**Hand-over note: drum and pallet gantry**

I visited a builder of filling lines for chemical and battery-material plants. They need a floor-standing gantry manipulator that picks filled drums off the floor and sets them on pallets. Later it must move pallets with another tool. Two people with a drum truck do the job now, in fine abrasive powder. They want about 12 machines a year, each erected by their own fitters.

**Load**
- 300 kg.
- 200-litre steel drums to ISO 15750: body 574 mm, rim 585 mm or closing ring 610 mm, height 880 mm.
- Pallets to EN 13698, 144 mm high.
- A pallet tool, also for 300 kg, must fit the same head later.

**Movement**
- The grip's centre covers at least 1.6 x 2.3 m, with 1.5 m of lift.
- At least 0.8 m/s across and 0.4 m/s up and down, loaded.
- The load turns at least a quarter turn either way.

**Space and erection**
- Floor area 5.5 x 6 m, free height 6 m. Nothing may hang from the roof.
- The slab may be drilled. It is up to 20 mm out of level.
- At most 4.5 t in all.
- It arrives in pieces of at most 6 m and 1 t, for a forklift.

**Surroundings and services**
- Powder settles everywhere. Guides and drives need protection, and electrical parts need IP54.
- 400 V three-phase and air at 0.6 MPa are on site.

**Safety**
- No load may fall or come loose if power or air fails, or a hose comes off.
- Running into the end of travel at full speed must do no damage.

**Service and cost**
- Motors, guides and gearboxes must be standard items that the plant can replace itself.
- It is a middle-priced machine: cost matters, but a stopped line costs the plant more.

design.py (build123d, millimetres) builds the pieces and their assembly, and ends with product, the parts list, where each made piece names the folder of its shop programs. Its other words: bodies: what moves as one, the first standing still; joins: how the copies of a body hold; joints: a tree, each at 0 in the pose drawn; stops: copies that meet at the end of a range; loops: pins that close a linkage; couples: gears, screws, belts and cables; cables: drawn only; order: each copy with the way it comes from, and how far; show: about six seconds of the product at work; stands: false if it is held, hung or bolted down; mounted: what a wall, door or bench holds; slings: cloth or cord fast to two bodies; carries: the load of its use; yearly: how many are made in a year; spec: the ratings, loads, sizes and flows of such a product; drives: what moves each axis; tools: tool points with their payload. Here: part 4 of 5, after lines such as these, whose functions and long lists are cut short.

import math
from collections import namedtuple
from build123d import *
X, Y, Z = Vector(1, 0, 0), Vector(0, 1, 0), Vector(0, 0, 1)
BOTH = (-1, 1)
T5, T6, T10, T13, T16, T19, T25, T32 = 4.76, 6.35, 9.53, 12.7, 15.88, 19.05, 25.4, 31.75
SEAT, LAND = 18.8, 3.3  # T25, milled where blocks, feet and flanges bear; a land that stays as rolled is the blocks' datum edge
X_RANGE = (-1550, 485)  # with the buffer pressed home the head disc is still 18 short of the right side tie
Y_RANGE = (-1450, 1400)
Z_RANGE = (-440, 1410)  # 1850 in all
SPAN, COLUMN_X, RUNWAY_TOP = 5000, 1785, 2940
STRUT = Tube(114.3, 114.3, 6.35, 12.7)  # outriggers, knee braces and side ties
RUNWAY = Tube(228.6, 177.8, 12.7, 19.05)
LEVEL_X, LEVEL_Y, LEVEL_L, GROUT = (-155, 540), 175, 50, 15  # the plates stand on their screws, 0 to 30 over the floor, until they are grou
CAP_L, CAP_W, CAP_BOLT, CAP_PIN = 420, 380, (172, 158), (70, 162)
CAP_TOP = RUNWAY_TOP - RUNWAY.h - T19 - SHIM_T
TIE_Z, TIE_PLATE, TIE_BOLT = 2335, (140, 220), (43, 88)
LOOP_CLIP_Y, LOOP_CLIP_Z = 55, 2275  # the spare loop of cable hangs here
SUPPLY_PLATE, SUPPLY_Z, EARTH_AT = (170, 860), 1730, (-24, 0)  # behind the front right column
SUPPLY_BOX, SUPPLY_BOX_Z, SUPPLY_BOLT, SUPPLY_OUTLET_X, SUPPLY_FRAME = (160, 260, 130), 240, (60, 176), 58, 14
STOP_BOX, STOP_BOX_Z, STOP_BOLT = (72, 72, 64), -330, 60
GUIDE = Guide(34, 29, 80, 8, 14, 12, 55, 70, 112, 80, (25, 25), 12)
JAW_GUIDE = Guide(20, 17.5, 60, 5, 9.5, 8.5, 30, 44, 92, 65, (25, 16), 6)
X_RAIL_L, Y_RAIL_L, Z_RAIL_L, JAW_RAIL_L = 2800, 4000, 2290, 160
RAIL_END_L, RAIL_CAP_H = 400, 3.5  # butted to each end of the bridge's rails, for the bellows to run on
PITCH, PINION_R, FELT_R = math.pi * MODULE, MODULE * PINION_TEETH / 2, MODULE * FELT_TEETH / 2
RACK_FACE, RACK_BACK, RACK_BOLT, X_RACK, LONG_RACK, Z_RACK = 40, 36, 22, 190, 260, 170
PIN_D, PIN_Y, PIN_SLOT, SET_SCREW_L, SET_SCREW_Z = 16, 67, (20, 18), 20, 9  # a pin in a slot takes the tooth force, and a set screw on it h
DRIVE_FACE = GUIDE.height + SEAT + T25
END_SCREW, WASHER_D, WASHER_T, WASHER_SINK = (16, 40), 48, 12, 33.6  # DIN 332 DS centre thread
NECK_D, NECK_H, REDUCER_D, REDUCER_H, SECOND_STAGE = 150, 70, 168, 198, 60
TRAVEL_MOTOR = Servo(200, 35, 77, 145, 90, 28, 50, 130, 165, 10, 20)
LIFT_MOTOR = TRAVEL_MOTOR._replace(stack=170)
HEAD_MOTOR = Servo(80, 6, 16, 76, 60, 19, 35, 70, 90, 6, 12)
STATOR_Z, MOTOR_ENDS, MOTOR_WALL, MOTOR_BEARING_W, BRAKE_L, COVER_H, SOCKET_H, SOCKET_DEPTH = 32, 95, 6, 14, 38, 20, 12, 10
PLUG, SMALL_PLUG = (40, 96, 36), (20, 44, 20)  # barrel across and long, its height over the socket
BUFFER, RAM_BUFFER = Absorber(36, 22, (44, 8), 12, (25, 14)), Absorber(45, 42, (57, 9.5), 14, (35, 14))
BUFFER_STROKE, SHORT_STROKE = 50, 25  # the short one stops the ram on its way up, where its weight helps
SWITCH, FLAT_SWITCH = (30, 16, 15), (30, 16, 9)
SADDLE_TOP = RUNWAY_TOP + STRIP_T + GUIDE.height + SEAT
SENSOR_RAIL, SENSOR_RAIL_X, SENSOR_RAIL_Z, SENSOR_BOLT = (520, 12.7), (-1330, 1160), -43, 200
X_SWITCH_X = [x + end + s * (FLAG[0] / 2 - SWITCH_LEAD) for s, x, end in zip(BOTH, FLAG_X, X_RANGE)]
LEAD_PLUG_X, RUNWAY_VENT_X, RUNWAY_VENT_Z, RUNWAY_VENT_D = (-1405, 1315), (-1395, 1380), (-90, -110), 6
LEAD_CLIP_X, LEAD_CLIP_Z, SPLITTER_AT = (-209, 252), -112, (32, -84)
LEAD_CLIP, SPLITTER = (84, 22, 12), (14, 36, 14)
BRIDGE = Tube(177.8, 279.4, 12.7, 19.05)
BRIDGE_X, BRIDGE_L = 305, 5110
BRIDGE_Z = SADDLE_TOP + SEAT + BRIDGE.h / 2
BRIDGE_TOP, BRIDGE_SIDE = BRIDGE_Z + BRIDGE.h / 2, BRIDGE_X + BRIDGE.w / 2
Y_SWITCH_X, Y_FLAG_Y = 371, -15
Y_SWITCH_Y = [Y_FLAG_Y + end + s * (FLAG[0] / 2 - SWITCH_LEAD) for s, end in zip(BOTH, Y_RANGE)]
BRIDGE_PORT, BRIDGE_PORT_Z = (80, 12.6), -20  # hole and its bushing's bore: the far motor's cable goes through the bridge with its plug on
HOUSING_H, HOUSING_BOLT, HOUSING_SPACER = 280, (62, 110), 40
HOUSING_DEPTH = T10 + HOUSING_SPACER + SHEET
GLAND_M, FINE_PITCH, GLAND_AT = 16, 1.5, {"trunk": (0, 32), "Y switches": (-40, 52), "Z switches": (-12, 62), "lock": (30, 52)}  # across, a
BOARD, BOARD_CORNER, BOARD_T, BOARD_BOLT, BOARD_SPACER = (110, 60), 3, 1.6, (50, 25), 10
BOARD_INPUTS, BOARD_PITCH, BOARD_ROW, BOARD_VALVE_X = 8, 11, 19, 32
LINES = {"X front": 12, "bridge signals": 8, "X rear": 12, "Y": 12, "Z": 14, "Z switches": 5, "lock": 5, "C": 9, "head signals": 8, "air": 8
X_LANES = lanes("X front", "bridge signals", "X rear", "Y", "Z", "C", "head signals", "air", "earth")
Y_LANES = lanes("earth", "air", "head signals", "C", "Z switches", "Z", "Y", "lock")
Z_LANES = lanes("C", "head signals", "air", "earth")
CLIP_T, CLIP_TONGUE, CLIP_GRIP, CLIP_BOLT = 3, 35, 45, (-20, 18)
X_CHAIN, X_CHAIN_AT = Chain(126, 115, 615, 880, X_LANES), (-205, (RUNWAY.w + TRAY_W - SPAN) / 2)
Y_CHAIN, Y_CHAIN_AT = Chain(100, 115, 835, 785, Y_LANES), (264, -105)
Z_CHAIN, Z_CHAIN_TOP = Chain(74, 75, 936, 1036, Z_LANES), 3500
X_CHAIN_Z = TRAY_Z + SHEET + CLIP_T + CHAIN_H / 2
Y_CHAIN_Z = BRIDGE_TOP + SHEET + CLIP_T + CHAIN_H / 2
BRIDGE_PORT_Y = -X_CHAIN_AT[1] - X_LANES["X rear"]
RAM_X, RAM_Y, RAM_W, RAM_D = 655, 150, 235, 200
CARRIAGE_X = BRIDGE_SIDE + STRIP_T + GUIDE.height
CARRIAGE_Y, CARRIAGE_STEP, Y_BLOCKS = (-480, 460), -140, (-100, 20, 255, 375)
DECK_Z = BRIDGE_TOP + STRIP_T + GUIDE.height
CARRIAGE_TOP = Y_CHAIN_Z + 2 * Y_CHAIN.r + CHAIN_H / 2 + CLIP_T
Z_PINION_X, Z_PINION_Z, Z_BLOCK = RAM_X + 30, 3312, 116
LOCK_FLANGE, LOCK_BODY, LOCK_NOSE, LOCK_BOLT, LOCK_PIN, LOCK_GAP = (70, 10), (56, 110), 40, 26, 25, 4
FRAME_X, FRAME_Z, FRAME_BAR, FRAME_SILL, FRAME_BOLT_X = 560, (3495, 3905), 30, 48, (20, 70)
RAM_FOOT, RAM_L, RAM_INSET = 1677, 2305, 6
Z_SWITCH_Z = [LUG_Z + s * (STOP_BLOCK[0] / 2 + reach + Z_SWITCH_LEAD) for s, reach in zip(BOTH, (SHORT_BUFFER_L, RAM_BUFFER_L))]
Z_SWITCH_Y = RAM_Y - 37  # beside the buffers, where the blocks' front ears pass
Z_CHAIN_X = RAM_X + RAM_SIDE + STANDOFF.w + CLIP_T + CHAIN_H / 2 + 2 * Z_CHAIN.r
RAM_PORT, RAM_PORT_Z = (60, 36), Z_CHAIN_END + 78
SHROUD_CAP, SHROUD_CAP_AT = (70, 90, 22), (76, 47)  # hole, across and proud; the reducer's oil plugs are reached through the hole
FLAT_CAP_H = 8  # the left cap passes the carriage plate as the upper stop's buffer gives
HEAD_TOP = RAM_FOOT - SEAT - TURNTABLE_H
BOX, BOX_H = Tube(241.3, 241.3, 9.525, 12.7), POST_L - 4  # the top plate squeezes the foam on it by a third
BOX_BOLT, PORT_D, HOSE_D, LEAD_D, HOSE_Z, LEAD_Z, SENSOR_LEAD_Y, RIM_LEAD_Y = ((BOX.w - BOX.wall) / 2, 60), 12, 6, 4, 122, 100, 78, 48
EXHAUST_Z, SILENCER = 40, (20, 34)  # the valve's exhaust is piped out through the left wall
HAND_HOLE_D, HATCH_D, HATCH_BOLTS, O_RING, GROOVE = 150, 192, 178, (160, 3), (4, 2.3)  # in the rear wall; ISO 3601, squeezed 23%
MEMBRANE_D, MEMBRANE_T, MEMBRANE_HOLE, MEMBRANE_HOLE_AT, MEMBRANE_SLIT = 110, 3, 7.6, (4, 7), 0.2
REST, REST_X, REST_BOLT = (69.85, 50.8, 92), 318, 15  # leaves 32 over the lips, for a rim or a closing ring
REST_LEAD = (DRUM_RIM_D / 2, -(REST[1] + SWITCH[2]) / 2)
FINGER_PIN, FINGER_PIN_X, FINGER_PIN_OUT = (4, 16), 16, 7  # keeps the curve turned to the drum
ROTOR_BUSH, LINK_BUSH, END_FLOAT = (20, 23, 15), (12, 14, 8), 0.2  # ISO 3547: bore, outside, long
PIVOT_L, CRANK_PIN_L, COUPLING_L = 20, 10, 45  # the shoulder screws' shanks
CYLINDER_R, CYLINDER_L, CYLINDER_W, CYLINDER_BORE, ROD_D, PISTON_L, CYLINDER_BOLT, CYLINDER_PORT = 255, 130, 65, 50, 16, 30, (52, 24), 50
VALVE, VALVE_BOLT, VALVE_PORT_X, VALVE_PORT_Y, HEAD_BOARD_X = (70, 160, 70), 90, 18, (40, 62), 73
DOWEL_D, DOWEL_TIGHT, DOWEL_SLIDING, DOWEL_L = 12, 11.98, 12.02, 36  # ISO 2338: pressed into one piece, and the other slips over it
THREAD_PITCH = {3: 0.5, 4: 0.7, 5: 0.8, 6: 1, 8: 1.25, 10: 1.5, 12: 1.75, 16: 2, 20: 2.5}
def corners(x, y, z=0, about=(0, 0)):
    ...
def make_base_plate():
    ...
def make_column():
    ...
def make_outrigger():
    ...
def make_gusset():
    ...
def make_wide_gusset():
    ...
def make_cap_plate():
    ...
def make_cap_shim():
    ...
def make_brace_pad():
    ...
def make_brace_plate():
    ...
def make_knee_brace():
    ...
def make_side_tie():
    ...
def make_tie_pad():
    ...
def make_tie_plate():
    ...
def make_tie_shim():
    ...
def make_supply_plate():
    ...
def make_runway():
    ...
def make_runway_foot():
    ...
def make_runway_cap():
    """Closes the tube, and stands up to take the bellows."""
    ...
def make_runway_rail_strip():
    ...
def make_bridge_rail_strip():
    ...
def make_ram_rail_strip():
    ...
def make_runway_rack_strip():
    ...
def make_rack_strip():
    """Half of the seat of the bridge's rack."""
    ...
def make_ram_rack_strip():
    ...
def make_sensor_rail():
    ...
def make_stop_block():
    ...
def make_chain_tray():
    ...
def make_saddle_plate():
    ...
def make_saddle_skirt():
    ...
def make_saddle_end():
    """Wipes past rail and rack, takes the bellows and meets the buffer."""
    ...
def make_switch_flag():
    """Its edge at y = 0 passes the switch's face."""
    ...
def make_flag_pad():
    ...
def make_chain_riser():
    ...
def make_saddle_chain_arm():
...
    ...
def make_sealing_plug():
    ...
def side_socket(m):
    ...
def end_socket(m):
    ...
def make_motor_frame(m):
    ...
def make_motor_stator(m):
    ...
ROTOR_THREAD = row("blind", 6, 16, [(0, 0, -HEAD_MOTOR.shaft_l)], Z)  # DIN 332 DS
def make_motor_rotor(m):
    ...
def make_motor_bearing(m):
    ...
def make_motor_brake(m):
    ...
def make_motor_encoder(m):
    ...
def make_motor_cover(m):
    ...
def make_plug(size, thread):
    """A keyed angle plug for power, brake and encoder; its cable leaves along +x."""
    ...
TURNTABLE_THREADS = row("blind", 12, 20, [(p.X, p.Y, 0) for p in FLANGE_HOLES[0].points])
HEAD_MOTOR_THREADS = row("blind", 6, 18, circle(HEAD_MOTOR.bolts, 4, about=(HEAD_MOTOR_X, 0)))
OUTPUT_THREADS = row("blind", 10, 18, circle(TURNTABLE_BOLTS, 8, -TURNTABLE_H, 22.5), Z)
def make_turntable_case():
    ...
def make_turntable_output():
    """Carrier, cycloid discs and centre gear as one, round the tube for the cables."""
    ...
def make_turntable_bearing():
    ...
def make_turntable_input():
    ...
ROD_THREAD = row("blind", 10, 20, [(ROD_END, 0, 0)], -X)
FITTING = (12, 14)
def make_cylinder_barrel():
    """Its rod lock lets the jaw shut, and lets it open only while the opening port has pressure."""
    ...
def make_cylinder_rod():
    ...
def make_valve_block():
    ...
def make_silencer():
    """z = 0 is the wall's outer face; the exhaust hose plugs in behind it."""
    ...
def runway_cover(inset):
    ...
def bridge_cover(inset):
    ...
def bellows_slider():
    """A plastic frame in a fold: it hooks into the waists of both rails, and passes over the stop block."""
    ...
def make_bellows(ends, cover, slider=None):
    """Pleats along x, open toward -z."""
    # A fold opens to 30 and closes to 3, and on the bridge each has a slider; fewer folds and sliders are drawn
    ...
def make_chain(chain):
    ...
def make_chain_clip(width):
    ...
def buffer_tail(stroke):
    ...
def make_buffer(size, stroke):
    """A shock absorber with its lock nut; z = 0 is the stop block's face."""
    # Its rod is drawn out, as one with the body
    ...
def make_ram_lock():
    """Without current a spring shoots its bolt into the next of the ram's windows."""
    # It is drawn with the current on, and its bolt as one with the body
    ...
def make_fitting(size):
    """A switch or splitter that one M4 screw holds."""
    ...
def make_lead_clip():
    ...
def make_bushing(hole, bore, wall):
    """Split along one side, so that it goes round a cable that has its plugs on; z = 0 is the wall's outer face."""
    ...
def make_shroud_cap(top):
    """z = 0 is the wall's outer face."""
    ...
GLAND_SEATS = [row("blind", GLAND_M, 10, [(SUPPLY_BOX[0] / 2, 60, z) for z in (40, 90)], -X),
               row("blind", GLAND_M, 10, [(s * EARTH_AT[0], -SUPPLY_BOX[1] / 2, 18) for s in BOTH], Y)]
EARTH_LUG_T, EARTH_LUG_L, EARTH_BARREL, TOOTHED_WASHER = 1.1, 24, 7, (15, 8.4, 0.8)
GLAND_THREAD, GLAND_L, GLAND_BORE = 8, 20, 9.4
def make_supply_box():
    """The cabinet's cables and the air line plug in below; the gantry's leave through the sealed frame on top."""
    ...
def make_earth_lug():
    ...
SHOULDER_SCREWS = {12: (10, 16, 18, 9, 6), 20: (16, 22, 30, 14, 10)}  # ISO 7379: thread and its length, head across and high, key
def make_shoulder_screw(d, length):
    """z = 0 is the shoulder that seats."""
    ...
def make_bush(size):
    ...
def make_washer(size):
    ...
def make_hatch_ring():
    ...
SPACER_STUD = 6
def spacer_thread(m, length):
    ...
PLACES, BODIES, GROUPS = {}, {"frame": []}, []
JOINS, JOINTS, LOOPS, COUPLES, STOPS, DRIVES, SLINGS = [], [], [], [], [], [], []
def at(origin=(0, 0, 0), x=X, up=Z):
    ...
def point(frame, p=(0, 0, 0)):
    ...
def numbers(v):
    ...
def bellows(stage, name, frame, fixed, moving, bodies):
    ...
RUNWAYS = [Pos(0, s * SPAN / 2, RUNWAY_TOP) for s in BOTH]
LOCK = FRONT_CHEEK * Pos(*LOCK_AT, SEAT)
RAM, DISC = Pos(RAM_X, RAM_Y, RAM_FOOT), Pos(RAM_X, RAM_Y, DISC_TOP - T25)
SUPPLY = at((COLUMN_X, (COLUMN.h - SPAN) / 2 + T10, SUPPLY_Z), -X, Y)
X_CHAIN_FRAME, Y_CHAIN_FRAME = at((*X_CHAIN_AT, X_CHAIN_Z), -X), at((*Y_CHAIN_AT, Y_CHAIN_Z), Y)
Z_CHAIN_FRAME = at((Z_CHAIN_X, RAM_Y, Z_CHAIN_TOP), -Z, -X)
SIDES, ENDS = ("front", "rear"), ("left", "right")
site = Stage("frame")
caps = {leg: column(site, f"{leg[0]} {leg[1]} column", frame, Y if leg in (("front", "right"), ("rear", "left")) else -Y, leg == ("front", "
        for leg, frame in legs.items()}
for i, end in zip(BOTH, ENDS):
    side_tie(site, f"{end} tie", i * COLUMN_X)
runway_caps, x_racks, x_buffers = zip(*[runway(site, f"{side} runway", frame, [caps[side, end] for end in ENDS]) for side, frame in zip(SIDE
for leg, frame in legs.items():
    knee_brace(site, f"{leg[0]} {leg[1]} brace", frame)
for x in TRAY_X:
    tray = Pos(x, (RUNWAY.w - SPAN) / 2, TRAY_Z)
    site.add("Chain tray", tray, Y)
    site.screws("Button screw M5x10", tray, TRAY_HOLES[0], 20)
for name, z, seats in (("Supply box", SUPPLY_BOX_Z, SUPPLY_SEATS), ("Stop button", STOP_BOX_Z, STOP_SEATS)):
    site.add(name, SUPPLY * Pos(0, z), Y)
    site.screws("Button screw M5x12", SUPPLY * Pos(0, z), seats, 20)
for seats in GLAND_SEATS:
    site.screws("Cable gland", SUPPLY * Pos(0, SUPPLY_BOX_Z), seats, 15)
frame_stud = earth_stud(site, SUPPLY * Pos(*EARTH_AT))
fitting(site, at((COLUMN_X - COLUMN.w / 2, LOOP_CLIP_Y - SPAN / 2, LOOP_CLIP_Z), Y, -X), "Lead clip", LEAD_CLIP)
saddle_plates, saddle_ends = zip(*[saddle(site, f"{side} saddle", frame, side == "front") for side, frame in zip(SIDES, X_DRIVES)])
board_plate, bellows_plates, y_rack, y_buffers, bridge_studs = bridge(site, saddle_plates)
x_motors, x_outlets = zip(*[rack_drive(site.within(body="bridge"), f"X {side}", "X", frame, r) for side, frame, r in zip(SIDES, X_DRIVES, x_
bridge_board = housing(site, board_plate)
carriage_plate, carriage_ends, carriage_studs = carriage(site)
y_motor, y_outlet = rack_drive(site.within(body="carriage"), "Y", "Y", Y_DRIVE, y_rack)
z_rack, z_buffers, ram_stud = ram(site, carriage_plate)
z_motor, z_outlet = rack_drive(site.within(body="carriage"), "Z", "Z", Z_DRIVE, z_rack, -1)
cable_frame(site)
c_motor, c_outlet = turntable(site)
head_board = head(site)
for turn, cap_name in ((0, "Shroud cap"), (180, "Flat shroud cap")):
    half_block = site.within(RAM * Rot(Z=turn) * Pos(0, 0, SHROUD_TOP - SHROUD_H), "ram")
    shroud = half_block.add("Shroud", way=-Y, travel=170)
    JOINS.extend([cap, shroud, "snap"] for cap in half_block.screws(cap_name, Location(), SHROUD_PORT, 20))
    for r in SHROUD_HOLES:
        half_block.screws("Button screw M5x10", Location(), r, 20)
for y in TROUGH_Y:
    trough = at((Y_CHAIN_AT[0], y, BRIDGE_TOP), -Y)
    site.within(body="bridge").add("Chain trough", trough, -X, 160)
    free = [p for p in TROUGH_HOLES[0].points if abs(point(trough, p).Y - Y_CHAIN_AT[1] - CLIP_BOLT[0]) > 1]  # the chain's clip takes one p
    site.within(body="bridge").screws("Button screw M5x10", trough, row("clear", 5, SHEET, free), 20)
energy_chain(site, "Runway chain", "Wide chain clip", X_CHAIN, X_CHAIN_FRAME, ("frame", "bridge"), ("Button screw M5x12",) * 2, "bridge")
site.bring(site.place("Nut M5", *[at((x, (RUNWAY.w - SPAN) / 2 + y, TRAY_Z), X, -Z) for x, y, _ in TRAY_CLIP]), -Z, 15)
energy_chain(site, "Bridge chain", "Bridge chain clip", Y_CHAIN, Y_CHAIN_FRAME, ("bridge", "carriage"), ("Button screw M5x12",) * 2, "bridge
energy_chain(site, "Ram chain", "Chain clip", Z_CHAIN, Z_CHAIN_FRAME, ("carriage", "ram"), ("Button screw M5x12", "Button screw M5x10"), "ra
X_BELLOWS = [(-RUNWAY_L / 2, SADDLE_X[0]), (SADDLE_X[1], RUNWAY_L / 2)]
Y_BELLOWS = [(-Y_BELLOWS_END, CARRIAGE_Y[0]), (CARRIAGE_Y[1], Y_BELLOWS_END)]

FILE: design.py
for k in range(2):
    for j, frame in enumerate(RUNWAYS):
        bellows(site, f"Runway bellows {ENDS[k]}", frame * Pos(X_BELLOWS[k][0], 0), runway_caps[j][k], saddle_ends[j][k], ("frame", "bridge"))
    bellows(site, f"Bridge bellows {SIDES[k]}", at((BRIDGE_SIDE, Y_BELLOWS[k][0], BRIDGE_Z), Y, X), bellows_plates[k], carriage_ends[k], ("bridge", "carriage"))
    STOPS.extend([{"joint": "X", "at": X_RANGE[k], "between": [saddle_ends[0][k], x_buffers[0][k]]},
                  {"joint": "Y", "at": Y_RANGE[k], "between": [carriage_ends[k], y_buffers[k]]},
                  {"joint": "Z", "at": Z_RANGE[k], "between": [z_buffers[k], "Stop lug-1"]}])

# The controller keeps X and Y to 2 m/s2. A switch that trips is latched by the safety relay, which stops the drives within the switch's lead.
# If that fails too, the buffers take full speed, load and thrust, with the energy of rotors and gears.
JOINTS[:0] = [{"name": "X", "type": "slide", "on": "frame", "moves": "bridge", "at": [BRIDGE_X, 0, SADDLE_TOP], "axis": [1, 0, 0], "range": list(X_RANGE)},
              {"name": "Y", "type": "slide", "on": "bridge", "moves": "carriage", "at": [CARRIAGE_X, 0, BRIDGE_Z], "axis": [0, 1, 0], "range": list(Y_RANGE)},
              {"name": "Z", "type": "slide", "on": "carriage", "moves": "ram", "at": [RAM_X, RAM_Y, Z_PINION_Z], "axis": [0, 0, 1], "range": list(Z_RANGE)}]
# X and Y: 9.5 N m (28.5 peak) x 10 x 0.95 on a radius of 40, at 2400 rpm; X has two such motors, which the controller pairs.
# Z: 17.5 N m (44 peak) x 25 x 0.94, at 3000 rpm; its 30 N m brake holds 18 kN. C: 2.4 N m (7.2 peak) x 100 x 0.8, at 3000 rpm; the controller holds it to 2.1 N m.
DRIVES[:0] = [*[{"joint": "X", "by": motor, "rated": 2250, "peak": 6750, "speed": 1000, "brake": True} for motor in x_motors],
              {"joint": "Y", "by": y_motor, "rated": 2250, "peak": 6750, "speed": 1000, "brake": True},
              {"joint": "Z", "by": z_motor, "rated": 10250, "peak": 25800, "speed": 500, "brake": True},
              {"joint": "C", "by": c_motor, "rated": 190, "peak": 570, "speed": 180, "brake": True}]


# ---- Cables and hoses. They are tied at each chain clip and every 300 along the steelwork; the ties are not drawn
def way(d, finish, *stretches):
    """A cable over corners, each (body, point) or (body, point, radius), bent on three and a half diameters."""
    marks = [(m[0], Vector(m[1]), m[2] if len(m) > 2 else 3.5 * d) for stretch in stretches for m in stretch]
    through = [(marks[0][0], marks[0][1], (marks[1][1] - marks[0][1]).normalized())]
    for (_, a, _), (body, b, radius), (_, c, _) in zip(marks, marks[1:], marks[2:]):
        come, go = (b - a).normalized(), (c - b).normalized()
        reach = radius * math.tan(math.radians(come.get_angle(go)) / 2)
        for p, direction in ((b - come * reach, come), (b + go * reach, go)):
            if (p - through[-1][1]).dot(direction) > 0.5:
                through.append((body, p, direction))
    through.append((marks[-1][0], marks[-1][1], (marks[-1][1] - marks[-2][1]).normalized()))
    return {"d": d, "finish": finish, "through": [[body, numbers(p), numbers(v)] for body, p, v in through]}


def slung(d, finish, body, points):
    """A lead that hangs freely through these points."""
    p = [Vector(q) for q in points]
    ways = [((p[min(k + 1, len(p) - 1)] - q).normalized() if k < len(p) - 1 else Vector()) + ((q - p[k - 1]).normalized() if k else Vector()) for k, q in enumerate(p)]
    return {"d": d, "finish": finish, "through": [[body, numbers(q), numbers(v.normalized())] for q, v in zip(p, ways)]}


def on(body, *points, frame=Location()):
    return [(body, point(frame, p)) for p in points]


def round_chain(chain, frame, across, bodies):
    start, turn, end = -CLIP_TONGUE, chain.fixed + chain.r, chain.fixed - chain.moving
    return [(bodies[0], point(frame, (start, across, 0))), (bodies[0], point(frame, (turn, across, 0)), chain.r),
            (bodies[1], point(frame, (turn, across, 2 * chain.r)), chain.r), (bodies[1], point(frame, (end, across, 2 * chain.r)))]


def board_input(frame, k, lift=12):
    return point(frame, ((k - (BOARD_INPUTS - 1) / 2) * BOARD_PITCH, -BOARD_ROW, lift))


def board_trunk(frame, lift=12):
    return point(frame, (0, BOARD_ROW, lift))


BLACK, GREY, EARTH = "black rubber", "grey rubber", "#9ab81e plastic"
X_UPPER, Y_UPPER = X_CHAIN_Z + 2 * X_CHAIN.r, Y_CHAIN_Z + 2 * Y_CHAIN.r
RISER_X, DROP_X = BRIDGE_X - 115, BRIDGE_X - 165
FRONT_FACE = -(SPAN + RUNWAY.w) / 2


def to_bridge(line):
    """From the supply box up the column, past the tie's plate, round the cap, along the tray and through the runway's chain."""
    y, x, outside = X_CHAIN_AT[1] + X_LANES[line], COLUMN_X + SUPPLY_OUTLET_X, COLUMN_X + CAP_L / 2 + 20
    top, clear = SUPPLY_Z + SUPPLY_BOX_Z + SUPPLY_BOX[1] / 2 + SUPPLY_FRAME, COLUMN_X + TIE_PLATE[0] / 2 + 30
    return (on("frame", (x, y, top), (x, y, top + 25), (clear, y, top + 95), (clear, y, CAP_TOP - 250), (outside, y, CAP_TOP - 60), (outside, y, X_CHAIN_Z))
            + round_chain(X_CHAIN, X_CHAIN_FRAME, -X_LANES[line], ("frame", "bridge")))


def along_bridge(line):
    return round_chain(Y_CHAIN, Y_CHAIN_FRAME, -Y_LANES[line], ("bridge", "carriage"))


def to_carriage(line):
    y, x = X_CHAIN_AT[1] + X_LANES[line], Y_CHAIN_AT[0] + Y_LANES[line]
    return to_bridge(line) + on("bridge", (RISER_X, y, X_UPPER), (RISER_X, y, Y_CHAIN_Z), (x, y + 130, Y_CHAIN_Z)) + along_bridge(line)


def round_frame(line, x, y):
    """Up from there, round the cable frame and through the ram's chain."""
    across = Z_LANES[line]
    front, top, down = FRONT_CHEEK_Y - T13 - 25 - across, FRAME_Z[1] - FRAME_BAR - 12, FRAME_X + FRAME_W - FRAME_BAR - 16
    return (on("carriage", (x, y, top), (FRAME_X, front, top), (down, front, top), (down, front, Z_CHAIN_TOP + 200), (down - 20, front, Z_CHAIN_TOP + 130),
               (Z_CHAIN_X, RAM_Y + across, Z_CHAIN_TOP + 110)) + round_chain(Z_CHAIN, Z_CHAIN_FRAME, -across, ("carriage", "ram")))


def to_ram(line):
    """From the bridge's chain to the ram's, and in at the port."""
    x, y, lane = Y_CHAIN_AT[0] + Y_LANES[line], -150 - Z_LANES[line], RAM_Y + Z_LANES[line]
    return (to_carriage(line) + on("carriage", (x, y, Y_UPPER)) + round_frame(line, x, y)
            + on("ram", (Z_CHAIN_X - 2 * Z_CHAIN.r, lane, RAM_PORT_Z), (RAM_X + 70, lane, RAM_PORT_Z), (RAM_X + 70, lane, RAM_FOOT + 420)))


def to_head(line, side):
    """The twist of the head is taken up in the reducer's hollow shaft and over the free length above it."""
    x, y = RAM_X + MEMBRANE_HOLE_AT[0], RAM_Y + side * MEMBRANE_HOLE_AT[1]
    return to_ram(line) + on("ram", (x, y, RAM_FOOT + 200)) + on("head", (x, y, HEAD_TOP - T32 - 26))


def into_plug(body, outlet, reach=70):
    return on(body, (reach, 0, 0), (0, 0, 0), frame=outlet)


def into_housing(y, gland, socket):
    """Through its gland under the hood, and down in front of the board. The crimped contacts pass the gland, and are then clicked into their plug."""
    x, z, front = BRIDGE_X + GLAND_AT[gland][0], BRIDGE_TOP + GLAND_AT[gland][1], -BRIDGE_L / 2 - HOUSING_DEPTH + 10
    return on("bridge", (x, y, z), (x, front, z), (socket.X, front, socket.Z + 45), socket + Vector(0, -2, 4))


def motor_cables():
    front, rear = [X_CHAIN_AT[1] + X_LANES[line] for line in ("X front", "X rear")]
    port, inside = BRIDGE_Z + BRIDGE_PORT_Z, BRIDGE_X - 20
    y_lane, z_lane, over = Y_CHAIN_AT[0] + Y_LANES["Y"], Y_CHAIN_AT[0] + Y_LANES["Z"], CARRIAGE_TOP + 85
    y_plug, z_plug, far = y_outlet.position, z_outlet.position, x_outlets[1].position
    return [way(LINES["X front"], BLACK, to_bridge("X front"), on("bridge", (DROP_X, front, X_UPPER), (DROP_X, front, X_UPPER + 100)), into_plug("bridge", x_outlets[0], 135)),
            way(LINES["X rear"], BLACK, to_bridge("X rear"), on("bridge", (DROP_X, rear, X_UPPER), (DROP_X, rear, port), (inside, rear, port), (inside, BRIDGE_PORT_Y, port),
                (DROP_X - 12, BRIDGE_PORT_Y, port), (DROP_X - 12, far.Y, port), (far.X, far.Y, port), far)),
            way(LINES["Y"], BLACK, to_carriage("Y"), on("carriage", (y_lane, -165, Y_UPPER), (y_plug.X, -165, Y_UPPER), (y_plug.X, y_plug.Y, Y_UPPER), y_plug)),
            way(LINES["Z"], BLACK, to_carriage("Z"), on("carriage", (z_lane, -140, Y_UPPER), (z_lane, -140, over), (CARRIAGE_X, -140, over), (CARRIAGE_X, CARRIAGE_Y[1] + 20, over - 50),
                (z_plug.X, CARRIAGE_Y[1] + 20, over - 60), (z_plug.X, CARRIAGE_Y[1] + 40, z_plug.Z), z_plug)),
            way(LINES["C"], BLACK, to_ram("C"), into_plug("ram", c_outlet, 60))]


def switch_leads():
    """Each axis's two overtravel switches lie in series."""
    under, (near, far) = BRIDGE_Z - BRIDGE.h / 2 - SWITCH[2] / 2, Y_SWITCH_Y
    tail, x, y = Y_SWITCH_X - SWITCH[0] / 2, Y_CHAIN_AT[0] + Y_LANES["Z switches"], Z_SWITCH_Y - FLAT_SWITCH[1] / 2
    wall, signals = CARRIAGE_X + SEAT + FLAT_SWITCH[2] / 2, X_CHAIN_AT[1] + X_LANES["bridge signals"]
    return [way(LINES["bridge signals"], GREY, to_bridge("bridge signals"), on("bridge", (RISER_X, signals, X_UPPER), (RISER_X, signals, BRIDGE_TOP + GLAND_AT["trunk"][1])),
                into_housing(signals, "trunk", board_trunk(bridge_board))),
            way(LEAD_D, GREY, on("bridge", (tail, far, under), (tail - 24, far, under + 4), (tail - 24, near + 4, under + 4), (tail, near + 4, under))),
            way(LEAD_D, GREY, on("bridge", (tail, near - 4, under), (RISER_X + 10, near - 4, under), (RISER_X + 10, near - 4, BRIDGE_TOP - 30), (RISER_X + 10, -2220, BRIDGE_TOP - 30),
                            (RISER_X + 10, -2220, BRIDGE_TOP + GLAND_AT["Y switches"][1])), into_housing(-2220, "Y switches", board_input(bridge_board, 0))),
            way(LINES["Z switches"], GREY, into_housing(-2250, "Z switches", board_input(bridge_board, 1))[::-1], on("bridge", (x, -2120, Y_CHAIN_Z)), along_bridge("Z switches"),
                on("carriage", (x, -115, Y_UPPER), (x, -115, CARRIAGE_TOP + 35), (wall, -115, CARRIAGE_TOP + 35), (wall, y - 60, CARRIAGE_TOP + 35), (wall, y - 60, Z_SWITCH_Z[1] + 3), (wall, y, Z_SWITCH_Z[1] + 3))),
            way(LEAD_D, GREY, on("carriage", (wall, y, Z_SWITCH_Z[1] - 4), (wall, y - 45, Z_SWITCH_Z[1] - 4), (wall, y - 45, Z_SWITCH_Z[0]), (wall, y, Z_SWITCH_Z[0])))]

def lock_lead():
    x, end = Y_CHAIN_AT[0] + Y_LANES["lock"], point(LOCK, (-LOCK_BODY[0] / 2, 0, LOCK_BODY[1] - 10))
    return way(LINES["lock"], GREY, into_housing(-2250, "lock", point(bridge_board, (BOARD_VALVE_X, BOARD_ROW, 12)))[::-1], on("bridge", (x, -2120, Y_CHAIN_Z)), along_bridge("lock"),
               on("carriage", (x, -110, Y_UPPER), (x, -110, DECK_Z + 65), (BRIDGE_SIDE, -155, DECK_Z + 65), (RAM_X - 130, -155, DECK_Z + 65), (end.X, end.Y, DECK_Z + 65), end))


def earth_leads():
    """The frame's own, and one through each chain, the first from the supply box to a stud and the others from stud to stud."""
    d, lane, box = LINES["earth"], Y_CHAIN_AT[0] + Y_LANES["earth"], point(SUPPLY * Pos(0, SUPPLY_BOX_Z), GLAND_SEATS[1].points[1] + Y * GLAND_SEATS[1].depth)
    (_, arrives), (_, leaves), (_, on_arm), (_, off_arm), (_, on_ram) = [stud[1] for stud in (*bridge_studs, *carriage_studs, ram_stud)]
    return [way(d, EARTH, frame_stud, on("frame", box - Z * 45, box)),
            way(d, EARTH, to_bridge("earth"), on("bridge", (arrives.X, arrives.Y, X_UPPER)), bridge_studs[0][:1]),
            way(d, EARTH, bridge_studs[1][:1], on("bridge", (leaves.X, leaves.Y, Y_CHAIN_Z), (lane, -2120, Y_CHAIN_Z)), along_bridge("earth"),
                [("carriage", (lane, -115, z), 3.2 * d) for z in (Y_UPPER, on_arm.Z)], carriage_studs[0][:1]),
            way(d, EARTH, carriage_studs[1][:1], on("carriage", (off_arm.X, -126, off_arm.Z)), round_frame("earth", off_arm.X, -126),
                on("ram", (Z_CHAIN_X - 2 * Z_CHAIN.r, on_ram.Y, RAM_PORT_Z), (on_ram.X, on_ram.Y, on_ram.Z - 40)), ram_stud[:1])]


def runway_leads():
    leads, (mid, hub) = [], SPLITTER_AT
    for frame in RUNWAYS:
        y = -RUNWAY.w / 2 - SWITCH[2] - 1
        for s, switch, plug, clip in zip(BOTH, X_SWITCH_X, LEAD_PLUG_X, LEAD_CLIP_X):
            leads.append(way(LEAD_D, "#d8d8d4 rubber", on("frame", *[(x, y + 2, SENSOR_RAIL_Z) for x in (switch + s * SWITCH[1] / 2, plug - s * SWITCH[1] / 2)], frame=frame)))
            run = clip - plug
            sag = [(plug, SENSOR_RAIL_Z - SWITCH[0] / 2), (plug + 0.04 * run, -88), (plug + 0.25 * run, -114), (plug + 0.55 * run, -110),
                   (plug + 0.8 * run, -100), (clip, LEAD_CLIP_Z + 8), (clip - s * 140, -158), (mid + s * 22, -135), (mid + s * 4, hub - SPLITTER[1] / 2)]
            leads.append(slung(5, GREY, "frame", [point(frame, (x, y, z)) for x, z in sag]))
    back, face = FRONT_FACE + RUNWAY.w + 14, FRONT_FACE - 8
    front_end, rear_end, stop_end, _ = [point(SUPPLY * Pos(0, SUPPLY_BOX_Z), p + r.along * r.depth) for r in GLAND_SEATS for p in r.points]
    leads.append(slung(7, BLACK, "frame", [  # the front switches' trunk, with its spare length in a loop at the column
        (mid, face - 4, RUNWAY_TOP + hub - SPLITTER[1] / 2), (mid + 6, face - 4, 2808), (70, face, 2765), (125, face + 70, 2680), (185, back - 60, 2600), (260, back, 2600), (370, back, 2735), (500, back, 2735),
        (600, back, 2615), (740, back, 2410), (950, back, 2230), (1240, back, 2090), (1400, back, 2035), (1520, back, 2090), (1595, back - 40, 2215), (1620, face + 120, 2265),
        (1635, face + 10, 2215), (1640, face - 4, 2110), (1580, face - 4, 1880), (1660, face - 4, 1740), (1745, face - 4, 1860), (1665, face - 16, 2110), (1640, face - 10, 2230),
        (1650, face + 110, 2275), (1655, LOOP_CLIP_Y - SPAN / 2, LOOP_CLIP_Z), (1650, back, 2220), front_end + Vector(-95, 0, 45), front_end - X * 60, front_end - X * 35, front_end]))
    rear, tie = SPAN / 2 - RUNWAY.w / 2 - 12, COLUMN_X - STRUT.w / 2 - 5
    leads.append(way(7, GREY, on(  # the rear switches' trunk, along the runway and the right tie
        "frame", (mid, rear, RUNWAY_TOP + hub - SPLITTER[1] / 2), (mid, rear, 2785), (1500, rear, 2785), (1560, rear - 100, 2690), (tie, rear - 110, TIE_Z + 70), (tie, rear - 220, TIE_Z),
        (tie, 0, TIE_Z), (tie, -700, TIE_Z - 110), (tie, -1500, TIE_Z - 110), (tie - 10, -2100, TIE_Z - 60), rear_end + Vector(-85, 50, 90), rear_end - X * 85, rear_end)))
    leads.append(way(7, GREY, on("frame", (stop_end.X, stop_end.Y, SUPPLY_Z + STOP_BOX_Z + STOP_BOX[1] / 2), stop_end)))
    return leads


def head_lines():
    """Two hoses and a sensor lead for each cylinder, the rim switches' leads, the valves' lead and their exhaust hose."""
    valve, port, high, low, out = T25 + VALVE[2] + FITTING[1], T25 + CYLINDER_W + FITTING[1], T25 + HOSE_Z, T25 + LEAD_Z, BOX.w / 2
    floor = DISC.position
    lines = [way(LINES["air"], BLACK, to_head("air", 1), on("head", (0, 0, valve), frame=DISC)),
             way(LINES["head signals"], GREY, to_head("head signals", -1), on("head", board_trunk(head_board, 130), board_trunk(head_board)))]
    for k, (i, j, _) in enumerate(corners(1, 1)):
        mirrored = lambda *points: on("head", *[(i * x, j * y, z) for x, y, z in points], frame=DISC)
        inner, outer, middle = [(CYLINDER_R + u) / math.sqrt(2) for u in (-CYLINDER_PORT, CYLINDER_PORT, 0)]
        (near, far), socket = VALVE_PORT_Y, board_input(head_board, (1, 5, 0, 6)[k] + (j > 0))
        lines += [way(HOSE_D, BLACK, mirrored((VALVE_PORT_X, far, valve), (VALVE_PORT_X, far, high), (inner, far, high), (inner, inner, high), (inner, inner, port))),
                  way(HOSE_D, BLACK, mirrored((VALVE_PORT_X, near, valve), (VALVE_PORT_X, near, high), (outer - 35, near, high), (outer - 35, outer - 35, high), (outer, outer, high), (outer, outer, port))),
                  way(LEAD_D, GREY, mirrored((middle, middle, port - 9), (middle, middle, low), (middle - 20, SENSOR_LEAD_Y, low), (out - 26, SENSOR_LEAD_Y, low), (out - 44, far + 12, high + 25)),
                      on("head", (socket.X, socket.Y, floor.Z + high + 40), socket))]
    for k, s in zip((3, 4), BOTH):
        x, y, socket = s * REST_LEAD[0], s * REST_LEAD[1], board_input(head_board, k)
        lines.append(way(LEAD_D, GREY, on("head", (x, y, SWITCH[0] + 2 - REST[2]), (x, y, T25 + 25), (s * (out + 35), -s * RIM_LEAD_Y, low), (s * (out - 26), -s * RIM_LEAD_Y, low),
                                          (s * (out - 40), -s * 10, high + 20), frame=DISC), on("head", (socket.X, socket.Y, floor.Z + high + 50), socket)))
    coil = point(head_board, (BOARD_VALVE_X, BOARD_ROW, 12))
    lines.append(way(LEAD_D, GREY, on("head", coil, coil + Vector(0, 0, 36), (floor.X + VALVE[0] / 2, coil.Y, coil.Z + 36))))
    lines.append(way(HOSE_D, BLACK, on("head", *[(-x, 0, T25 + EXHAUST_Z) for x in (VALVE[0] / 2 + FITTING[1], out - BOX.wall - FITTING[1])], frame=DISC)))
    return lines


# ---- Pieces
WHITE = "#f0f0ec paint"


def made(material, finish, *names):
    return {name: {"folder": name.lower().replace(" ", "_"), "material": material, "finish": finish} for name in names}


def threads(*rows, pitch=None):
    return [{"male": False, "d": r.size, "pitch": pitch or THREAD_PITCH[r.size], "from": numbers(p), "to": numbers(p + r.along * r.depth)} for r in rows for p in r.points]


def stud(d, z0, z1, pitch=None):
    return [{"male": True, "d": d, "pitch": pitch or THREAD_PITCH[d], "from": [0, 0, z0], "to": [0, 0, z1]}]


def bought(name, material, finish, grams, tapped=None):
    return {"bought": name, "material": material, "finish": finish, "grams": grams, **({"threads": tapped} if tapped else {})}


def motor_pieces(label, name, m, kg):
    side, tip = (None, threads(ROTOR_THREAD)) if m is HEAD_MOTOR else (threads(side_socket(m), pitch=1.5), None)
    parts = {"frame": ("aluminium", "#26292f paint", 0.26, side), "stator": ("steel", "copper", 0.38), "rotor": ("steel", "steel", 0.2, tip), "bearing": ("steel", "steel", 0.01),
             "brake": ("steel", "blackened steel", 0.11), "encoder": ("plastic", "green plastic", 0.01), "cover": ("aluminium", "aluminium", 0.02, threads(end_socket(m), pitch=1.5))}
    return {f"{label} {part}": bought(name, material, finish, round(1000 * kg * share), *more) for part, (material, finish, share, *more) in parts.items()}


def bellows_piece(ends, stroke, grams, sliders=""):
    short, long = [round(ends[1] - ends[0] + move + s * BUFFER_STROKE) for s, move in zip(BOTH, sorted(stroke))]
    return bought(f"pleated bellows of coated fabric{sliders}, {long} open and {short} closed", "fabric", "black rubber", grams)


def reducer_pieces(axis, name, housing_g, output_g):
    return {f"{axis} reducer housing": bought(name, "steel", "stainless steel" if axis != "Y" else "#26292f paint", housing_g, threads(REDUCER_THREADS)),
            f"{axis} reducer output": bought(name, "steel", "steel", output_g, threads(SHAFT_THREAD)),
            f"{axis} reducer input": bought(name, "steel", "steel", 1100, threads(CLAMP_THREAD)),
            f"{axis} reducer bearing": bought(name, "steel", "steel", 550),
            f"{axis} reducer adapter": bought(name, "aluminium", "#1c2027 paint", 2400, threads(ADAPTER_THREADS))}


GUIDE_35, GUIDE_20 = "profile rail guide, size 35, sealed self-lubricating ball blocks", "profile rail guide, size 20, long sealed self-lubricating ball block"
FELT, CYLINDER = "felt lubricating wheel, module 4, on its axle", "air cylinder 50 x 50, double acting, with a spring-applied rod lock of 1000 N and a position sensor 24 V, 0 to 10 V"
TURNTABLE = "hollow cycloidal reducer 100:1, 270 N m, with main bearings and seal"
CHAIN, BRIGHT = "closed energy chain with dividers,", ("Screw M12x35", "Screw M16x40")
PIECES = {
    **made("structural steel S355", WHITE, "Base plate", "Column", "Outrigger", "Gusset", "Wide gusset", "Cap plate", "Brace pad", "Brace plate", "Knee brace", "Side tie",
           "Tie pad", "Tie plate", "Supply plate", "Runway", "Runway foot", "Runway cap", "Runway rail strip", "Bridge rail strip", "Rack strip", "Saddle plate",
           "Saddle skirt", "Saddle end", "Flag pad", "Switch flag", "Saddle chain arm", "Drive plate", "Bridge beam", "Bridge foot", "Shoulder", "Bridge cap",
           "Board plate", "Bellows plate", "Carriage plate", "Carriage end", "Carriage skirt", "Carriage deck", "Front cheek", "Rear cheek", "Cheek rib", "Cheek foot",
           "Carriage chain arm", "Cable frame", "Frame chain arm", "Ram front", "Ram back", "Ram left wall", "Ram right wall", "Ram cap", "Chain standoff",
           "Ram flange", "Post", "Runway rack strip", "Ram rail strip", "Ram rack strip", "Chain riser", "Carriage cover"),
    **made("mild steel S235", "zinc steel", "Cap shim", "Tie shim"),
    **made("steel DC01", WHITE, "Chain tray", "Chain trough", "Housing", "Hood", "Hood front", "Housing floor"),
    **made("steel DC01", "black paint", "Shroud"),
    **made("steel DC01", "#8d939b paint", "Stiffener"),
    **made("aluminium 6061-T6", WHITE, "Top plate", "Head disc", "Valve box", "Hatch"),
    **made("aluminium 6061-T6", "aluminium", "Sensor rail", "Rim rest"),
    **made("steel C45", "blackened steel", "Stop block", "Stop lug", "End washer", "Jaw slide", "Jaw driver", "Jaw rotor", "Jaw link", "Tool lug"),
    **made("alloy steel 42CrMo4", "blackened steel", "Finger"),
    **made("case-hardening steel 16MnCr5", "steel", "Pinion"),
    **made("rubber EPDM", "black rubber", "Shaft membrane"),
    **made("foam", "black rubber", "Housing seal", "Box gasket"),
    **made("FR4", "green plastic", "Distribution board"),
    **made("steel C45", "blackened steel", "Ram stop block"),
    **{f"{name} rail": bought(GUIDE_35, "steel", "steel", round(6.3 * length)) for name, length in (("Runway", X_RAIL_L), ("Bridge", Y_RAIL_L), ("Ram", Z_RAIL_L))},
    "Rail end": bought(GUIDE_35, "steel", "steel", round(6.3 * RAIL_END_L)),
    "Rail cap": bought("cap for the M8 hole of a profile rail", "acetal (POM)", "black plastic", 1),
    "Guide block": bought(GUIDE_35, "steel", "steel", 1450, threads(block_threads(GUIDE))),
    "Jaw rail": bought(GUIDE_20, "steel", "steel", 350),
    "Jaw block": bought(GUIDE_20, "steel", "steel", 390, threads(block_threads(JAW_GUIDE))),
    **{name: bought("rack, module 4, 40 x 40, hardened and ground", "steel", "blackened steel", round(10.8 * teeth * PITCH))
       for name, teeth in (("Runway rack", X_RACK), ("Long rack", LONG_RACK), ("Ram rack", Z_RACK))},
    "Felt wheel": bought(FELT, "felt", "#d8cfae felt", 40),
    "Felt axle": bought(FELT, "steel", "steel", 140, stud(10, DRIVE_FACE - T25, DRIVE_FACE - T25 + FELT_STUD)),
    "Oiler": bought("single-point oiler, 15 ml, M10", "plastic", "black plastic", 60, stud(10, 0, -FELT_STUD)),
    **motor_pieces("Travel motor", "servo motor 400 V 2.4 kW 9.5 N m, IP65, with 24 V brake and absolute encoder", TRAVEL_MOTOR, 17),
    **motor_pieces("Lift motor", "servo motor 400 V 5.5 kW 17.5 N m, IP65, with 24 V brake of 30 N m and absolute encoder", LIFT_MOTOR, 26),
    **motor_pieces("Head motor", "servo motor 400 V 750 W 2.4 N m, IP65, with 24 V brake and absolute encoder", HEAD_MOTOR, 3.8),
    **reducer_pieces("X", "planetary reducer 10:1, size 160, sealed, with a splined shaft", 9000, 4500),
    **reducer_pieces("Y", "right-angle planetary reducer 10:1, size 160, sealed, with a splined shaft", 17000, 6000),
    **reducer_pieces("Z", "two-stage planetary reducer 25:1, size 160, 700 N m rated and 1120 peak, sealed, with a splined shaft", 12000, 6500),
    "Head reducer case": bought(TURNTABLE, "cast iron", "#26292f paint", 15000, threads(TURNTABLE_THREADS, HEAD_MOTOR_THREADS)),
    "Head reducer output": bought(TURNTABLE, "steel", "steel", 11000, threads(OUTPUT_THREADS)),
    "Head reducer input": bought(TURNTABLE, "steel", "steel", 120),
    "Head reducer bearing": bought(TURNTABLE, "steel", "steel", 1400),
    "Motor plug": bought("keyed angle plug, 630 V 40 A, for power, brake and encoder", "plastic", "#e8622a plastic", 220, stud(20, 0, 1 - SOCKET_DEPTH, 1.5)),
    "Small plug": bought("keyed angle plug, 630 V 10 A, for power, brake and encoder", "plastic", "#e8622a plastic", 50, stud(12, 0, 1 - SOCKET_DEPTH, 1.5)),
    "Sealing plug": bought("sealing plug for a 12 hole", "rubber", "black rubber", 2),
    "Ram lock": bought("safety locking bolt for a vertical axis, 25 across, spring-applied, held back by 24 V 8 W, with a switch", "steel", "#3a3d42 paint", 2600),
    **{name: bought("plain bush ISO 3547, {}x{}x{}, PTFE-lined".format(*size), "bronze", "bronze", grams) for name, size, grams in (("Rotor bush", ROTOR_BUSH, 11), ("Link bush", LINK_BUSH, 3))},
    **{name: bought(f"shoulder screw ISO 7379, {d}x{length}", "steel", "blackened steel", grams, stud(SHOULDER_SCREWS[d][0], 0, -SHOULDER_SCREWS[d][1]))
       for name, d, length, grams in (("Rotor pivot", ROTOR_BUSH[0], PIVOT_L, 155), ("Crank pin", LINK_BUSH[0], CRANK_PIN_L, 35), ("Rod coupling", LINK_BUSH[0], COUPLING_L, 66))},
    "Cylinder barrel": bought(CYLINDER, "aluminium", "#3a3d42 paint", 1400),
    "Cylinder rod": bought(CYLINDER, "steel", "chrome", 420, threads(ROD_THREAD)),
    "Valve block": bought("5/2 valve block 24 V 2 W, with pilot check valves and pressure switch", "aluminium", "#3a3d42 paint", 1400),
    "Silencer": bought("exhaust silencer for a wall, M16 x 1.5, with a push-in fitting for a 6 hose", "brass", "brass", 70, stud(GLAND_M, 0, -BOX.wall, FINE_PITCH)),
    "Runway bellows left": bellows_piece(X_BELLOWS[0], X_RANGE, 1300),
    "Runway bellows right": bellows_piece(X_BELLOWS[1], [-x for x in X_RANGE], 1500),
    "Bridge bellows front": bellows_piece(Y_BELLOWS[0], Y_RANGE, 4000, " with sliders for two size 35 rails"),
    "Bridge bellows rear": bellows_piece(Y_BELLOWS[1], [-y for y in Y_RANGE], 4000, " with sliders for two size 35 rails"),
    "Runway chain": bought(CHAIN + " 118 x 36, R115", "TPE", "black plastic", 3200),
    "Bridge chain": bought(CHAIN + " 92 x 36, R115", "TPE", "black plastic", 2900),
    "Ram chain": bought(CHAIN + " 66 x 36, R75", "TPE", "black plastic", 2400),
    **{name: bought(f"end clip for an energy chain, {chain.w} wide", "PA6", "black plastic", grams)
       for name, chain, grams in (("Wide chain clip", X_CHAIN, 50), ("Bridge chain clip", Y_CHAIN, 45), ("Chain clip", Z_CHAIN, 35))},
    **{name: bought(f"hydraulic safety shock absorber M{size.m} x 1.5, {stroke} stroke, {joules} J, with its lock nut", "steel", "blackened steel", grams, stud(size.m, 0, -buffer_tail(stroke), FINE_PITCH))
       for name, size, stroke, joules, grams in (("Buffer", BUFFER, BUFFER_STROKE, 1100, 750), ("Ram buffer", RAM_BUFFER, BUFFER_STROKE, 2350, 1360),
                                                 ("Short buffer", RAM_BUFFER, SHORT_STROKE, 1200, 1130))},
    **{name: bought(f"inductive switch 24 V, PNP, 8 mm range, {kind}", "plastic", finish, 20) for name, kind, finish in (
        ("Limit switch", "normally closed, sensing at its end", "#d8d8d4 plastic"), ("Ram switch", "normally closed, flat, sensing on top", "black plastic"),
        ("Rim switch", "normally open, sensing at its end", "black plastic"))},
    "Lead plug": bought("M8 coupling for a sensor's lead, in its holder", "plastic", "black plastic", 15),
    "Splitter": bought("M8 T-splitter for two sensors", "plastic", "black plastic", 15),
    "Lead clip": bought("cable tie saddle", "PA6", "#3a3d42 plastic", 12),
    "Bridge bushing": bought("split bushing for an 80 hole and a 12 cable", "rubber", "black rubber", 95),
    "Hose bushing": bought("split bushing for a 12 hole and a 6 hose", "rubber", "black rubber", 2),
    "Lead bushing": bought("split bushing for a 12 hole and a 4 cable", "rubber", "black rubber", 2),
    "Shroud cap": bought("blanking cap for a 70 hole", "rubber", "#f0f0ec rubber", 70),
    "Flat shroud cap": bought("flat blanking cap for a 70 hole", "rubber", "#f0f0ec rubber", 40),
    "Hatch ring": {"bought": "ORING {}x{}".format(*O_RING)},
    "Earth lug": bought("ring lug DIN 46234, M8, 10 mm2", "copper", "tin", 4),
    "Toothed washer": bought("toothed lock washer DIN 6798 A 8.4", "steel", "zinc steel", 1),
    "Supply box": bought("connector box IP65 with plugs for five motors 400 V, 24 V signals and air, and an earth bar", "aluminium", WHITE, 3800, threads(*GLAND_SEATS, pitch=FINE_PITCH)),
    "Cable gland": bought("cable gland M16 x 1.5, IP68, for cables of 4 to 9", "PA6", "black plastic", 8, stud(GLAND_M, 0, -GLAND_THREAD, FINE_PITCH)),
    "Stop button": bought("emergency stop button in its box, two channels 24 V", "plastic", "#c8281e plastic", 260),
    "Board spacer": bought("hexagon spacer M3 x 10, male and female", "brass", "brass", 2, stud(3, 0, -SPACER_STUD) + threads(spacer_thread(3, BOARD_SPACER))),
    "Housing spacer": bought("hexagon spacer M5 x 40, male and female", "steel", "zinc steel", 18, stud(5, 0, -SPACER_STUD) + threads(spacer_thread(5, HOUSING_SPACER))),
    "Dowel": {"bought": f"ISO2338 {DOWEL_D}x{DOWEL_L}"},
    "Setting pin": {"bought": f"ISO2338 {PIN_D}x{DOWEL_L}"},
    "Finger pin": {"bought": "ISO2338 {}x{}".format(*FINGER_PIN)},
    "Levelling screw": {"bought": f"ISO4026 M20x{LEVEL_L}"},
    "Set screw M10x20": {"bought": f"ISO4026 M10x{SET_SCREW_L}"},
    "Countersunk screw M16x40": bought("countersunk socket screw M16 x 40, 10.9, head to ISO 10642", "steel", "blackened steel", 85, stud(END_SCREW[0], -WASHER_T, -END_SCREW[1])),
    "Washer M12": bought("thick washer DIN 7349, 13 x 30 x 6, hardened", "steel", "blackened steel", 27),
    "Washer M16": {"bought": "ISO7089 M16"},
    "Washer M20": bought("clamping washer DIN 6340, 21 x 50 x 6, hardened", "steel", "zinc steel", 76),
    "Nut M5": {"bought": "ISO4032 M5"},
    **{name: {"bought": "ISO7380 " + name.split()[-1]} for name in PLACES if name.startswith("Button screw")},
    **{name: {"bought": "ISO4762 " + name.split()[-1], "finish": "zinc steel" if name in BRIGHT else "blackened steel"} for name in PLACES if name.startswith("Screw")},
}


def copies(name, piece):
    return [place * piece for place in PLACES[name]]


if __name__ == "__main__":
    assembly = Compound(children=[
        *copies("Base plate", make_base_plate()),  # Base plate
        *copies("Column", make_column()),  # Column
        *copies("Outrigger", make_outrigger()),  # Outrigger
        *copies("Gusset", make_gusset()),  # Gusset
        *copies("Wide gusset", make_wide_gusset()),  # Wide gusset
        *copies("Cap plate", make_cap_plate()),  # Cap plate
        *copies("Cap shim", make_cap_shim()),  # Cap shim
        *copies("Brace pad", make_brace_pad()),  # Brace pad
        *copies("Brace plate", make_brace_plate()),  # Brace plate
        *copies("Knee brace", make_knee_brace()),  # Knee brace
        *copies("Side tie", make_side_tie()),  # Side tie
        *copies("Tie pad", make_tie_pad()),  # Tie pad
        *copies("Tie plate", make_tie_plate()),  # Tie plate
        *copies("Tie shim", make_tie_shim()),  # Tie shim
        *copies("Supply plate", make_supply_plate()),  # Supply plate
        *copies("Runway", make_runway()),  # Runway
        *copies("Runway foot", make_runway_foot()),  # Runway foot
        *copies("Runway cap", make_runway_cap()),  # Runway cap
        *copies("Runway rail strip", make_runway_rail_strip()),  # Runway rail strip
        *copies("Bridge rail strip", make_bridge_rail_strip()),  # Bridge rail strip
        *copies("Ram rail strip", make_ram_rail_strip()),  # Ram rail strip
        *copies("Runway rack strip", make_runway_rack_strip()),  # Runway rack strip
        *copies("Rack strip", make_rack_strip()),  # Rack strip
        *copies("Ram rack strip", make_ram_rack_strip()),  # Ram rack strip
        *copies("Saddle plate", make_saddle_plate()),  # Saddle plate
        *copies("Saddle skirt", make_saddle_skirt()),  # Saddle skirt
        *copies("Saddle end", make_saddle_end()),  # Saddle end
        *copies("Flag pad", make_flag_pad()),  # Flag pad
        *copies("Switch flag", make_switch_flag()),  # Switch flag
        *copies("Chain riser", make_chain_riser()),  # Chain riser
        *copies("Saddle chain arm", make_saddle_chain_arm()),  # Saddle chain arm
        *copies("Drive plate", make_drive_plate()),  # Drive plate
        *copies("Bridge beam", make_bridge_beam()),  # Bridge beam
        *copies("Bridge foot", make_bridge_foot()),  # Bridge foot
        *copies("Shoulder", make_shoulder()),  # Shoulder
        *copies("Bridge cap", make_bridge_cap()),  # Bridge cap
        *copies("Board plate", make_board_plate()),  # Board plate
        *copies("Bellows plate", make_bellows_plate()),  # Bellows plate
        *copies("Carriage plate", make_carriage_plate()),  # Carriage plate
        *copies("Carriage end", make_carriage_end()),  # Carriage end
        *copies("Carriage skirt", make_carriage_skirt()),  # Carriage skirt
        *copies("Carriage deck", make_carriage_deck()),  # Carriage deck
        *copies("Carriage cover", make_carriage_cover()),  # Carriage cover
        *copies("Front cheek", make_front_cheek()),  # Front cheek
        *copies("Rear cheek", make_rear_cheek()),  # Rear cheek
        *copies("Cheek rib", make_cheek_rib()),  # Cheek rib
        *copies("Cheek foot", make_cheek_foot()),  # Cheek foot
        *copies("Stop lug", make_stop_lug()),  # Stop lug
        *copies("Carriage chain arm", make_carriage_chain_arm()),  # Carriage chain arm
        *copies("Cable frame", make_cable_frame()),  # Cable frame
        *copies("Frame chain arm", make_frame_chain_arm()),  # Frame chain arm
        *copies("Ram front", make_ram_front()),  # Ram front
        *copies("Ram back", make_ram_back()),  # Ram back
        *copies("Ram left wall", make_ram_left_wall()),  # Ram left wall
        *copies("Ram right wall", make_ram_right_wall()),  # Ram right wall
        *copies("Ram cap", make_ram_cap()),  # Ram cap
        *copies("Chain standoff", make_chain_standoff()),  # Chain standoff
        *copies("Ram flange", make_ram_flange()),  # Ram flange
        *copies("Post", make_post()),  # Post
        *copies("Chain tray", make_chain_tray()),  # Chain tray
        *copies("Chain trough", make_chain_trough()),  # Chain trough
        *copies("Housing", make_housing()),  # Housing
        *copies("Hood", make_hood()),  # Hood
        *copies("Hood front", make_hood_front()),  # Hood front
        *copies("Housing floor", make_housing_floor()),  # Housing floor
        *copies("Shroud", make_shroud()),  # Shroud
        *copies("Stiffener", make_stiffener()),  # Stiffener
        *copies("Top plate", make_top_plate()),  # Top plate
        *copies("Head disc", make_head_disc()),  # Head disc
        *copies("Valve box", make_valve_box()),  # Valve box
        *copies("Hatch", make_hatch()),  # Hatch
        *copies("Sensor rail", make_sensor_rail()),  # Sensor rail
        *copies("Rim rest", make_rim_rest()),  # Rim rest
        *copies("Stop block", make_stop_block()),  # Stop block
        *copies("Ram stop block", make_ram_stop_block()),  # Ram stop block
        *copies("End washer", make_end_washer()),  # End washer
        *copies("Jaw slide", make_jaw_slide()),  # Jaw slide
        *copies("Jaw driver", make_jaw_driver()),  # Jaw driver
        *copies("Jaw rotor", make_jaw_rotor()),  # Jaw rotor
        *copies("Jaw link", make_jaw_link()),  # Jaw link
        *copies("Tool lug", make_tool_lug()),  # Tool lug
        *copies("Finger", make_finger()),  # Finger
        *copies("Pinion", make_pinion()),  # Pinion
        *copies("Shaft membrane", make_shaft_membrane()),  # Shaft membrane
        *copies("Housing seal", make_housing_seal()),  # Housing seal
        *copies("Box gasket", make_box_gasket()),  # Box gasket
        *copies("Distribution board", make_distribution_board()),  # Distribution board
        *copies("Runway rail", make_rail(X_RAIL_L)),  # Runway rail
        *copies("Bridge rail", make_rail(Y_RAIL_L)),  # Bridge rail
        *copies("Ram rail", make_rail(Z_RAIL_L)),  # Ram rail
        *copies("Rail end", make_rail(RAIL_END_L)),  # Rail end
        *copies("Rail cap", make_rail_cap()),  # Rail cap
        *copies("Guide block", make_block()),  # Guide block
        *copies("Jaw rail", make_rail(JAW_RAIL_L, JAW_GUIDE)),  # Jaw rail
        *copies("Jaw block", make_block(JAW_GUIDE)),  # Jaw block
        *copies("Runway rack", make_rack(X_RACK)),  # Runway rack
        *copies("Long rack", make_rack(LONG_RACK)),  # Long rack
        *copies("Ram rack", make_rack(Z_RACK)),  # Ram rack
        *copies("Felt wheel", make_felt_wheel()),  # Felt wheel
        *copies("Felt axle", make_felt_axle()),  # Felt axle
        *copies("Oiler", make_oiler()),  # Oiler
        *copies("Travel motor frame", make_motor_frame(TRAVEL_MOTOR)),  # Travel motor frame
        *copies("Travel motor stator", make_motor_stator(TRAVEL_MOTOR)),  # Travel motor stator
        *copies("Travel motor rotor", make_motor_rotor(TRAVEL_MOTOR)),  # Travel motor rotor
        *copies("Travel motor bearing", make_motor_bearing(TRAVEL_MOTOR)),  # Travel motor bearing
        *copies("Travel motor brake", make_motor_brake(TRAVEL_MOTOR)),  # Travel motor brake
        *copies("Travel motor encoder", make_motor_encoder(TRAVEL_MOTOR)),  # Travel motor encoder
        *copies("Travel motor cover", make_motor_cover(TRAVEL_MOTOR)),  # Travel motor cover
        *copies("Lift motor frame", make_motor_frame(LIFT_MOTOR)),  # Lift motor frame
        *copies("Lift motor stator", make_motor_stator(LIFT_MOTOR)),  # Lift motor stator
        *copies("Lift motor rotor", make_motor_rotor(LIFT_MOTOR)),  # Lift motor rotor
        *copies("Lift motor bearing", make_motor_bearing(LIFT_MOTOR)),  # Lift motor bearing
        *copies("Lift motor brake", make_motor_brake(LIFT_MOTOR)),  # Lift motor brake
        *copies("Lift motor encoder", make_motor_encoder(LIFT_MOTOR)),  # Lift motor encoder

        *copies("Lift motor cover", make_motor_cover(LIFT_MOTOR)),  # Lift motor cover
        *copies("Head motor frame", make_motor_frame(HEAD_MOTOR)),  # Head motor frame
        *copies("Head motor stator", make_motor_stator(HEAD_MOTOR)),  # Head motor stator
        *copies("Head motor rotor", make_motor_rotor(HEAD_MOTOR)),  # Head motor rotor
        *copies("Head motor bearing", make_motor_bearing(HEAD_MOTOR)),  # Head motor bearing
        *copies("Head motor brake", make_motor_brake(HEAD_MOTOR)),  # Head motor brake
        *copies("Head motor encoder", make_motor_encoder(HEAD_MOTOR)),  # Head motor encoder
        *copies("Head motor cover", make_motor_cover(HEAD_MOTOR)),  # Head motor cover
        *copies("X reducer housing", make_reducer_housing()),  # X reducer housing
        *copies("X reducer output", make_reducer_output()),  # X reducer output
        *copies("X reducer input", make_reducer_input()),  # X reducer input
        *copies("X reducer bearing", make_reducer_bearing()),  # X reducer bearing
        *copies("X reducer adapter", make_adapter()),  # X reducer adapter
        *copies("Y reducer housing", make_bevel_housing()),  # Y reducer housing
        *copies("Y reducer output", make_reducer_output("bevel")),  # Y reducer output
        *copies("Y reducer input", make_reducer_input(bevel=True)),  # Y reducer input
        *copies("Y reducer bearing", make_reducer_bearing()),  # Y reducer bearing
        *copies("Y reducer adapter", make_adapter()),  # Y reducer adapter
        *copies("Z reducer housing", make_reducer_housing(SECOND_STAGE)),  # Z reducer housing
        *copies("Z reducer output", make_reducer_output("two-stage")),  # Z reducer output
        *copies("Z reducer input", make_reducer_input(keyed=True)),  # Z reducer input
        *copies("Z reducer bearing", make_reducer_bearing()),  # Z reducer bearing
        *copies("Z reducer adapter", make_adapter()),  # Z reducer adapter
        *copies("Head reducer case", make_turntable_case()),  # Head reducer case
        *copies("Head reducer output", make_turntable_output()),  # Head reducer output
        *copies("Head reducer input", make_turntable_input()),  # Head reducer input
        *copies("Head reducer bearing", make_turntable_bearing()),  # Head reducer bearing
        *copies("Motor plug", make_plug(PLUG, TRAVEL_MOTOR.socket)),  # Motor plug
        *copies("Small plug", make_plug(SMALL_PLUG, HEAD_MOTOR.socket)),  # Small plug
        *copies("Sealing plug", make_sealing_plug()),  # Sealing plug
        *copies("Ram lock", make_ram_lock()),  # Ram lock
        *copies("Rotor bush", make_bush(ROTOR_BUSH)),  # Rotor bush
        *copies("Link bush", make_bush(LINK_BUSH)),  # Link bush
        *copies("Rotor pivot", make_shoulder_screw(ROTOR_BUSH[0], PIVOT_L)),  # Rotor pivot
        *copies("Crank pin", make_shoulder_screw(LINK_BUSH[0], CRANK_PIN_L)),  # Crank pin
        *copies("Rod coupling", make_shoulder_screw(LINK_BUSH[0], COUPLING_L)),  # Rod coupling
        *copies("Cylinder barrel", make_cylinder_barrel()),  # Cylinder barrel
        *copies("Cylinder rod", make_cylinder_rod()),  # Cylinder rod
        *copies("Valve block", make_valve_block()),  # Valve block
        *copies("Silencer", make_silencer()),  # Silencer
        *copies("Runway bellows left", make_bellows(X_BELLOWS[0], runway_cover)),  # Runway bellows left
        *copies("Runway bellows right", make_bellows(X_BELLOWS[1], runway_cover)),  # Runway bellows right
        *copies("Bridge bellows front", make_bellows(Y_BELLOWS[0], bridge_cover, bellows_slider())),  # Bridge bellows front
        *copies("Bridge bellows rear", make_bellows(Y_BELLOWS[1], bridge_cover, bellows_slider())),  # Bridge bellows rear
        *copies("Runway chain", make_chain(X_CHAIN)),  # Runway chain
        *copies("Bridge chain", make_chain(Y_CHAIN)),  # Bridge chain
        *copies("Ram chain", make_chain(Z_CHAIN)),  # Ram chain
        *copies("Wide chain clip", make_chain_clip(X_CHAIN.w)),  # Wide chain clip
        *copies("Bridge chain clip", make_chain_clip(Y_CHAIN.w)),  # Bridge chain clip
        *copies("Chain clip", make_chain_clip(Z_CHAIN.w)),  # Chain clip
        *copies("Buffer", make_buffer(BUFFER, BUFFER_STROKE)),  # Buffer
        *copies("Ram buffer", make_buffer(RAM_BUFFER, BUFFER_STROKE)),  # Ram buffer
        *copies("Short buffer", make_buffer(RAM_BUFFER, SHORT_STROKE)),  # Short buffer
        *copies("Limit switch", make_fitting(SWITCH)),  # Limit switch
        *copies("Ram switch", make_fitting(FLAT_SWITCH)),  # Ram switch
        *copies("Rim switch", make_fitting(SWITCH)),  # Rim switch
        *copies("Lead plug", make_fitting(SWITCH)),  # Lead plug
        *copies("Splitter", make_fitting(SPLITTER)),  # Splitter
        *copies("Lead clip", make_lead_clip()),  # Lead clip
        *copies("Bridge bushing", make_bushing(*BRIDGE_PORT, BRIDGE.wall)),  # Bridge bushing
        *copies("Hose bushing", make_bushing(PORT_D, HOSE_D, BOX.wall)),  # Hose bushing
        *copies("Lead bushing", make_bushing(PORT_D, LEAD_D, BOX.wall)),  # Lead bushing
        *copies("Shroud cap", make_shroud_cap(SHROUD_CAP[2])),  # Shroud cap
        *copies("Flat shroud cap", make_shroud_cap(FLAT_CAP_H)),  # Flat shroud cap
        *copies("Hatch ring", make_hatch_ring()),  # Hatch ring
        *copies("Earth lug", make_earth_lug()),  # Earth lug
        *copies("Toothed washer", make_washer(TOOTHED_WASHER)),  # Toothed washer
        *copies("Supply box", make_supply_box()),  # Supply box
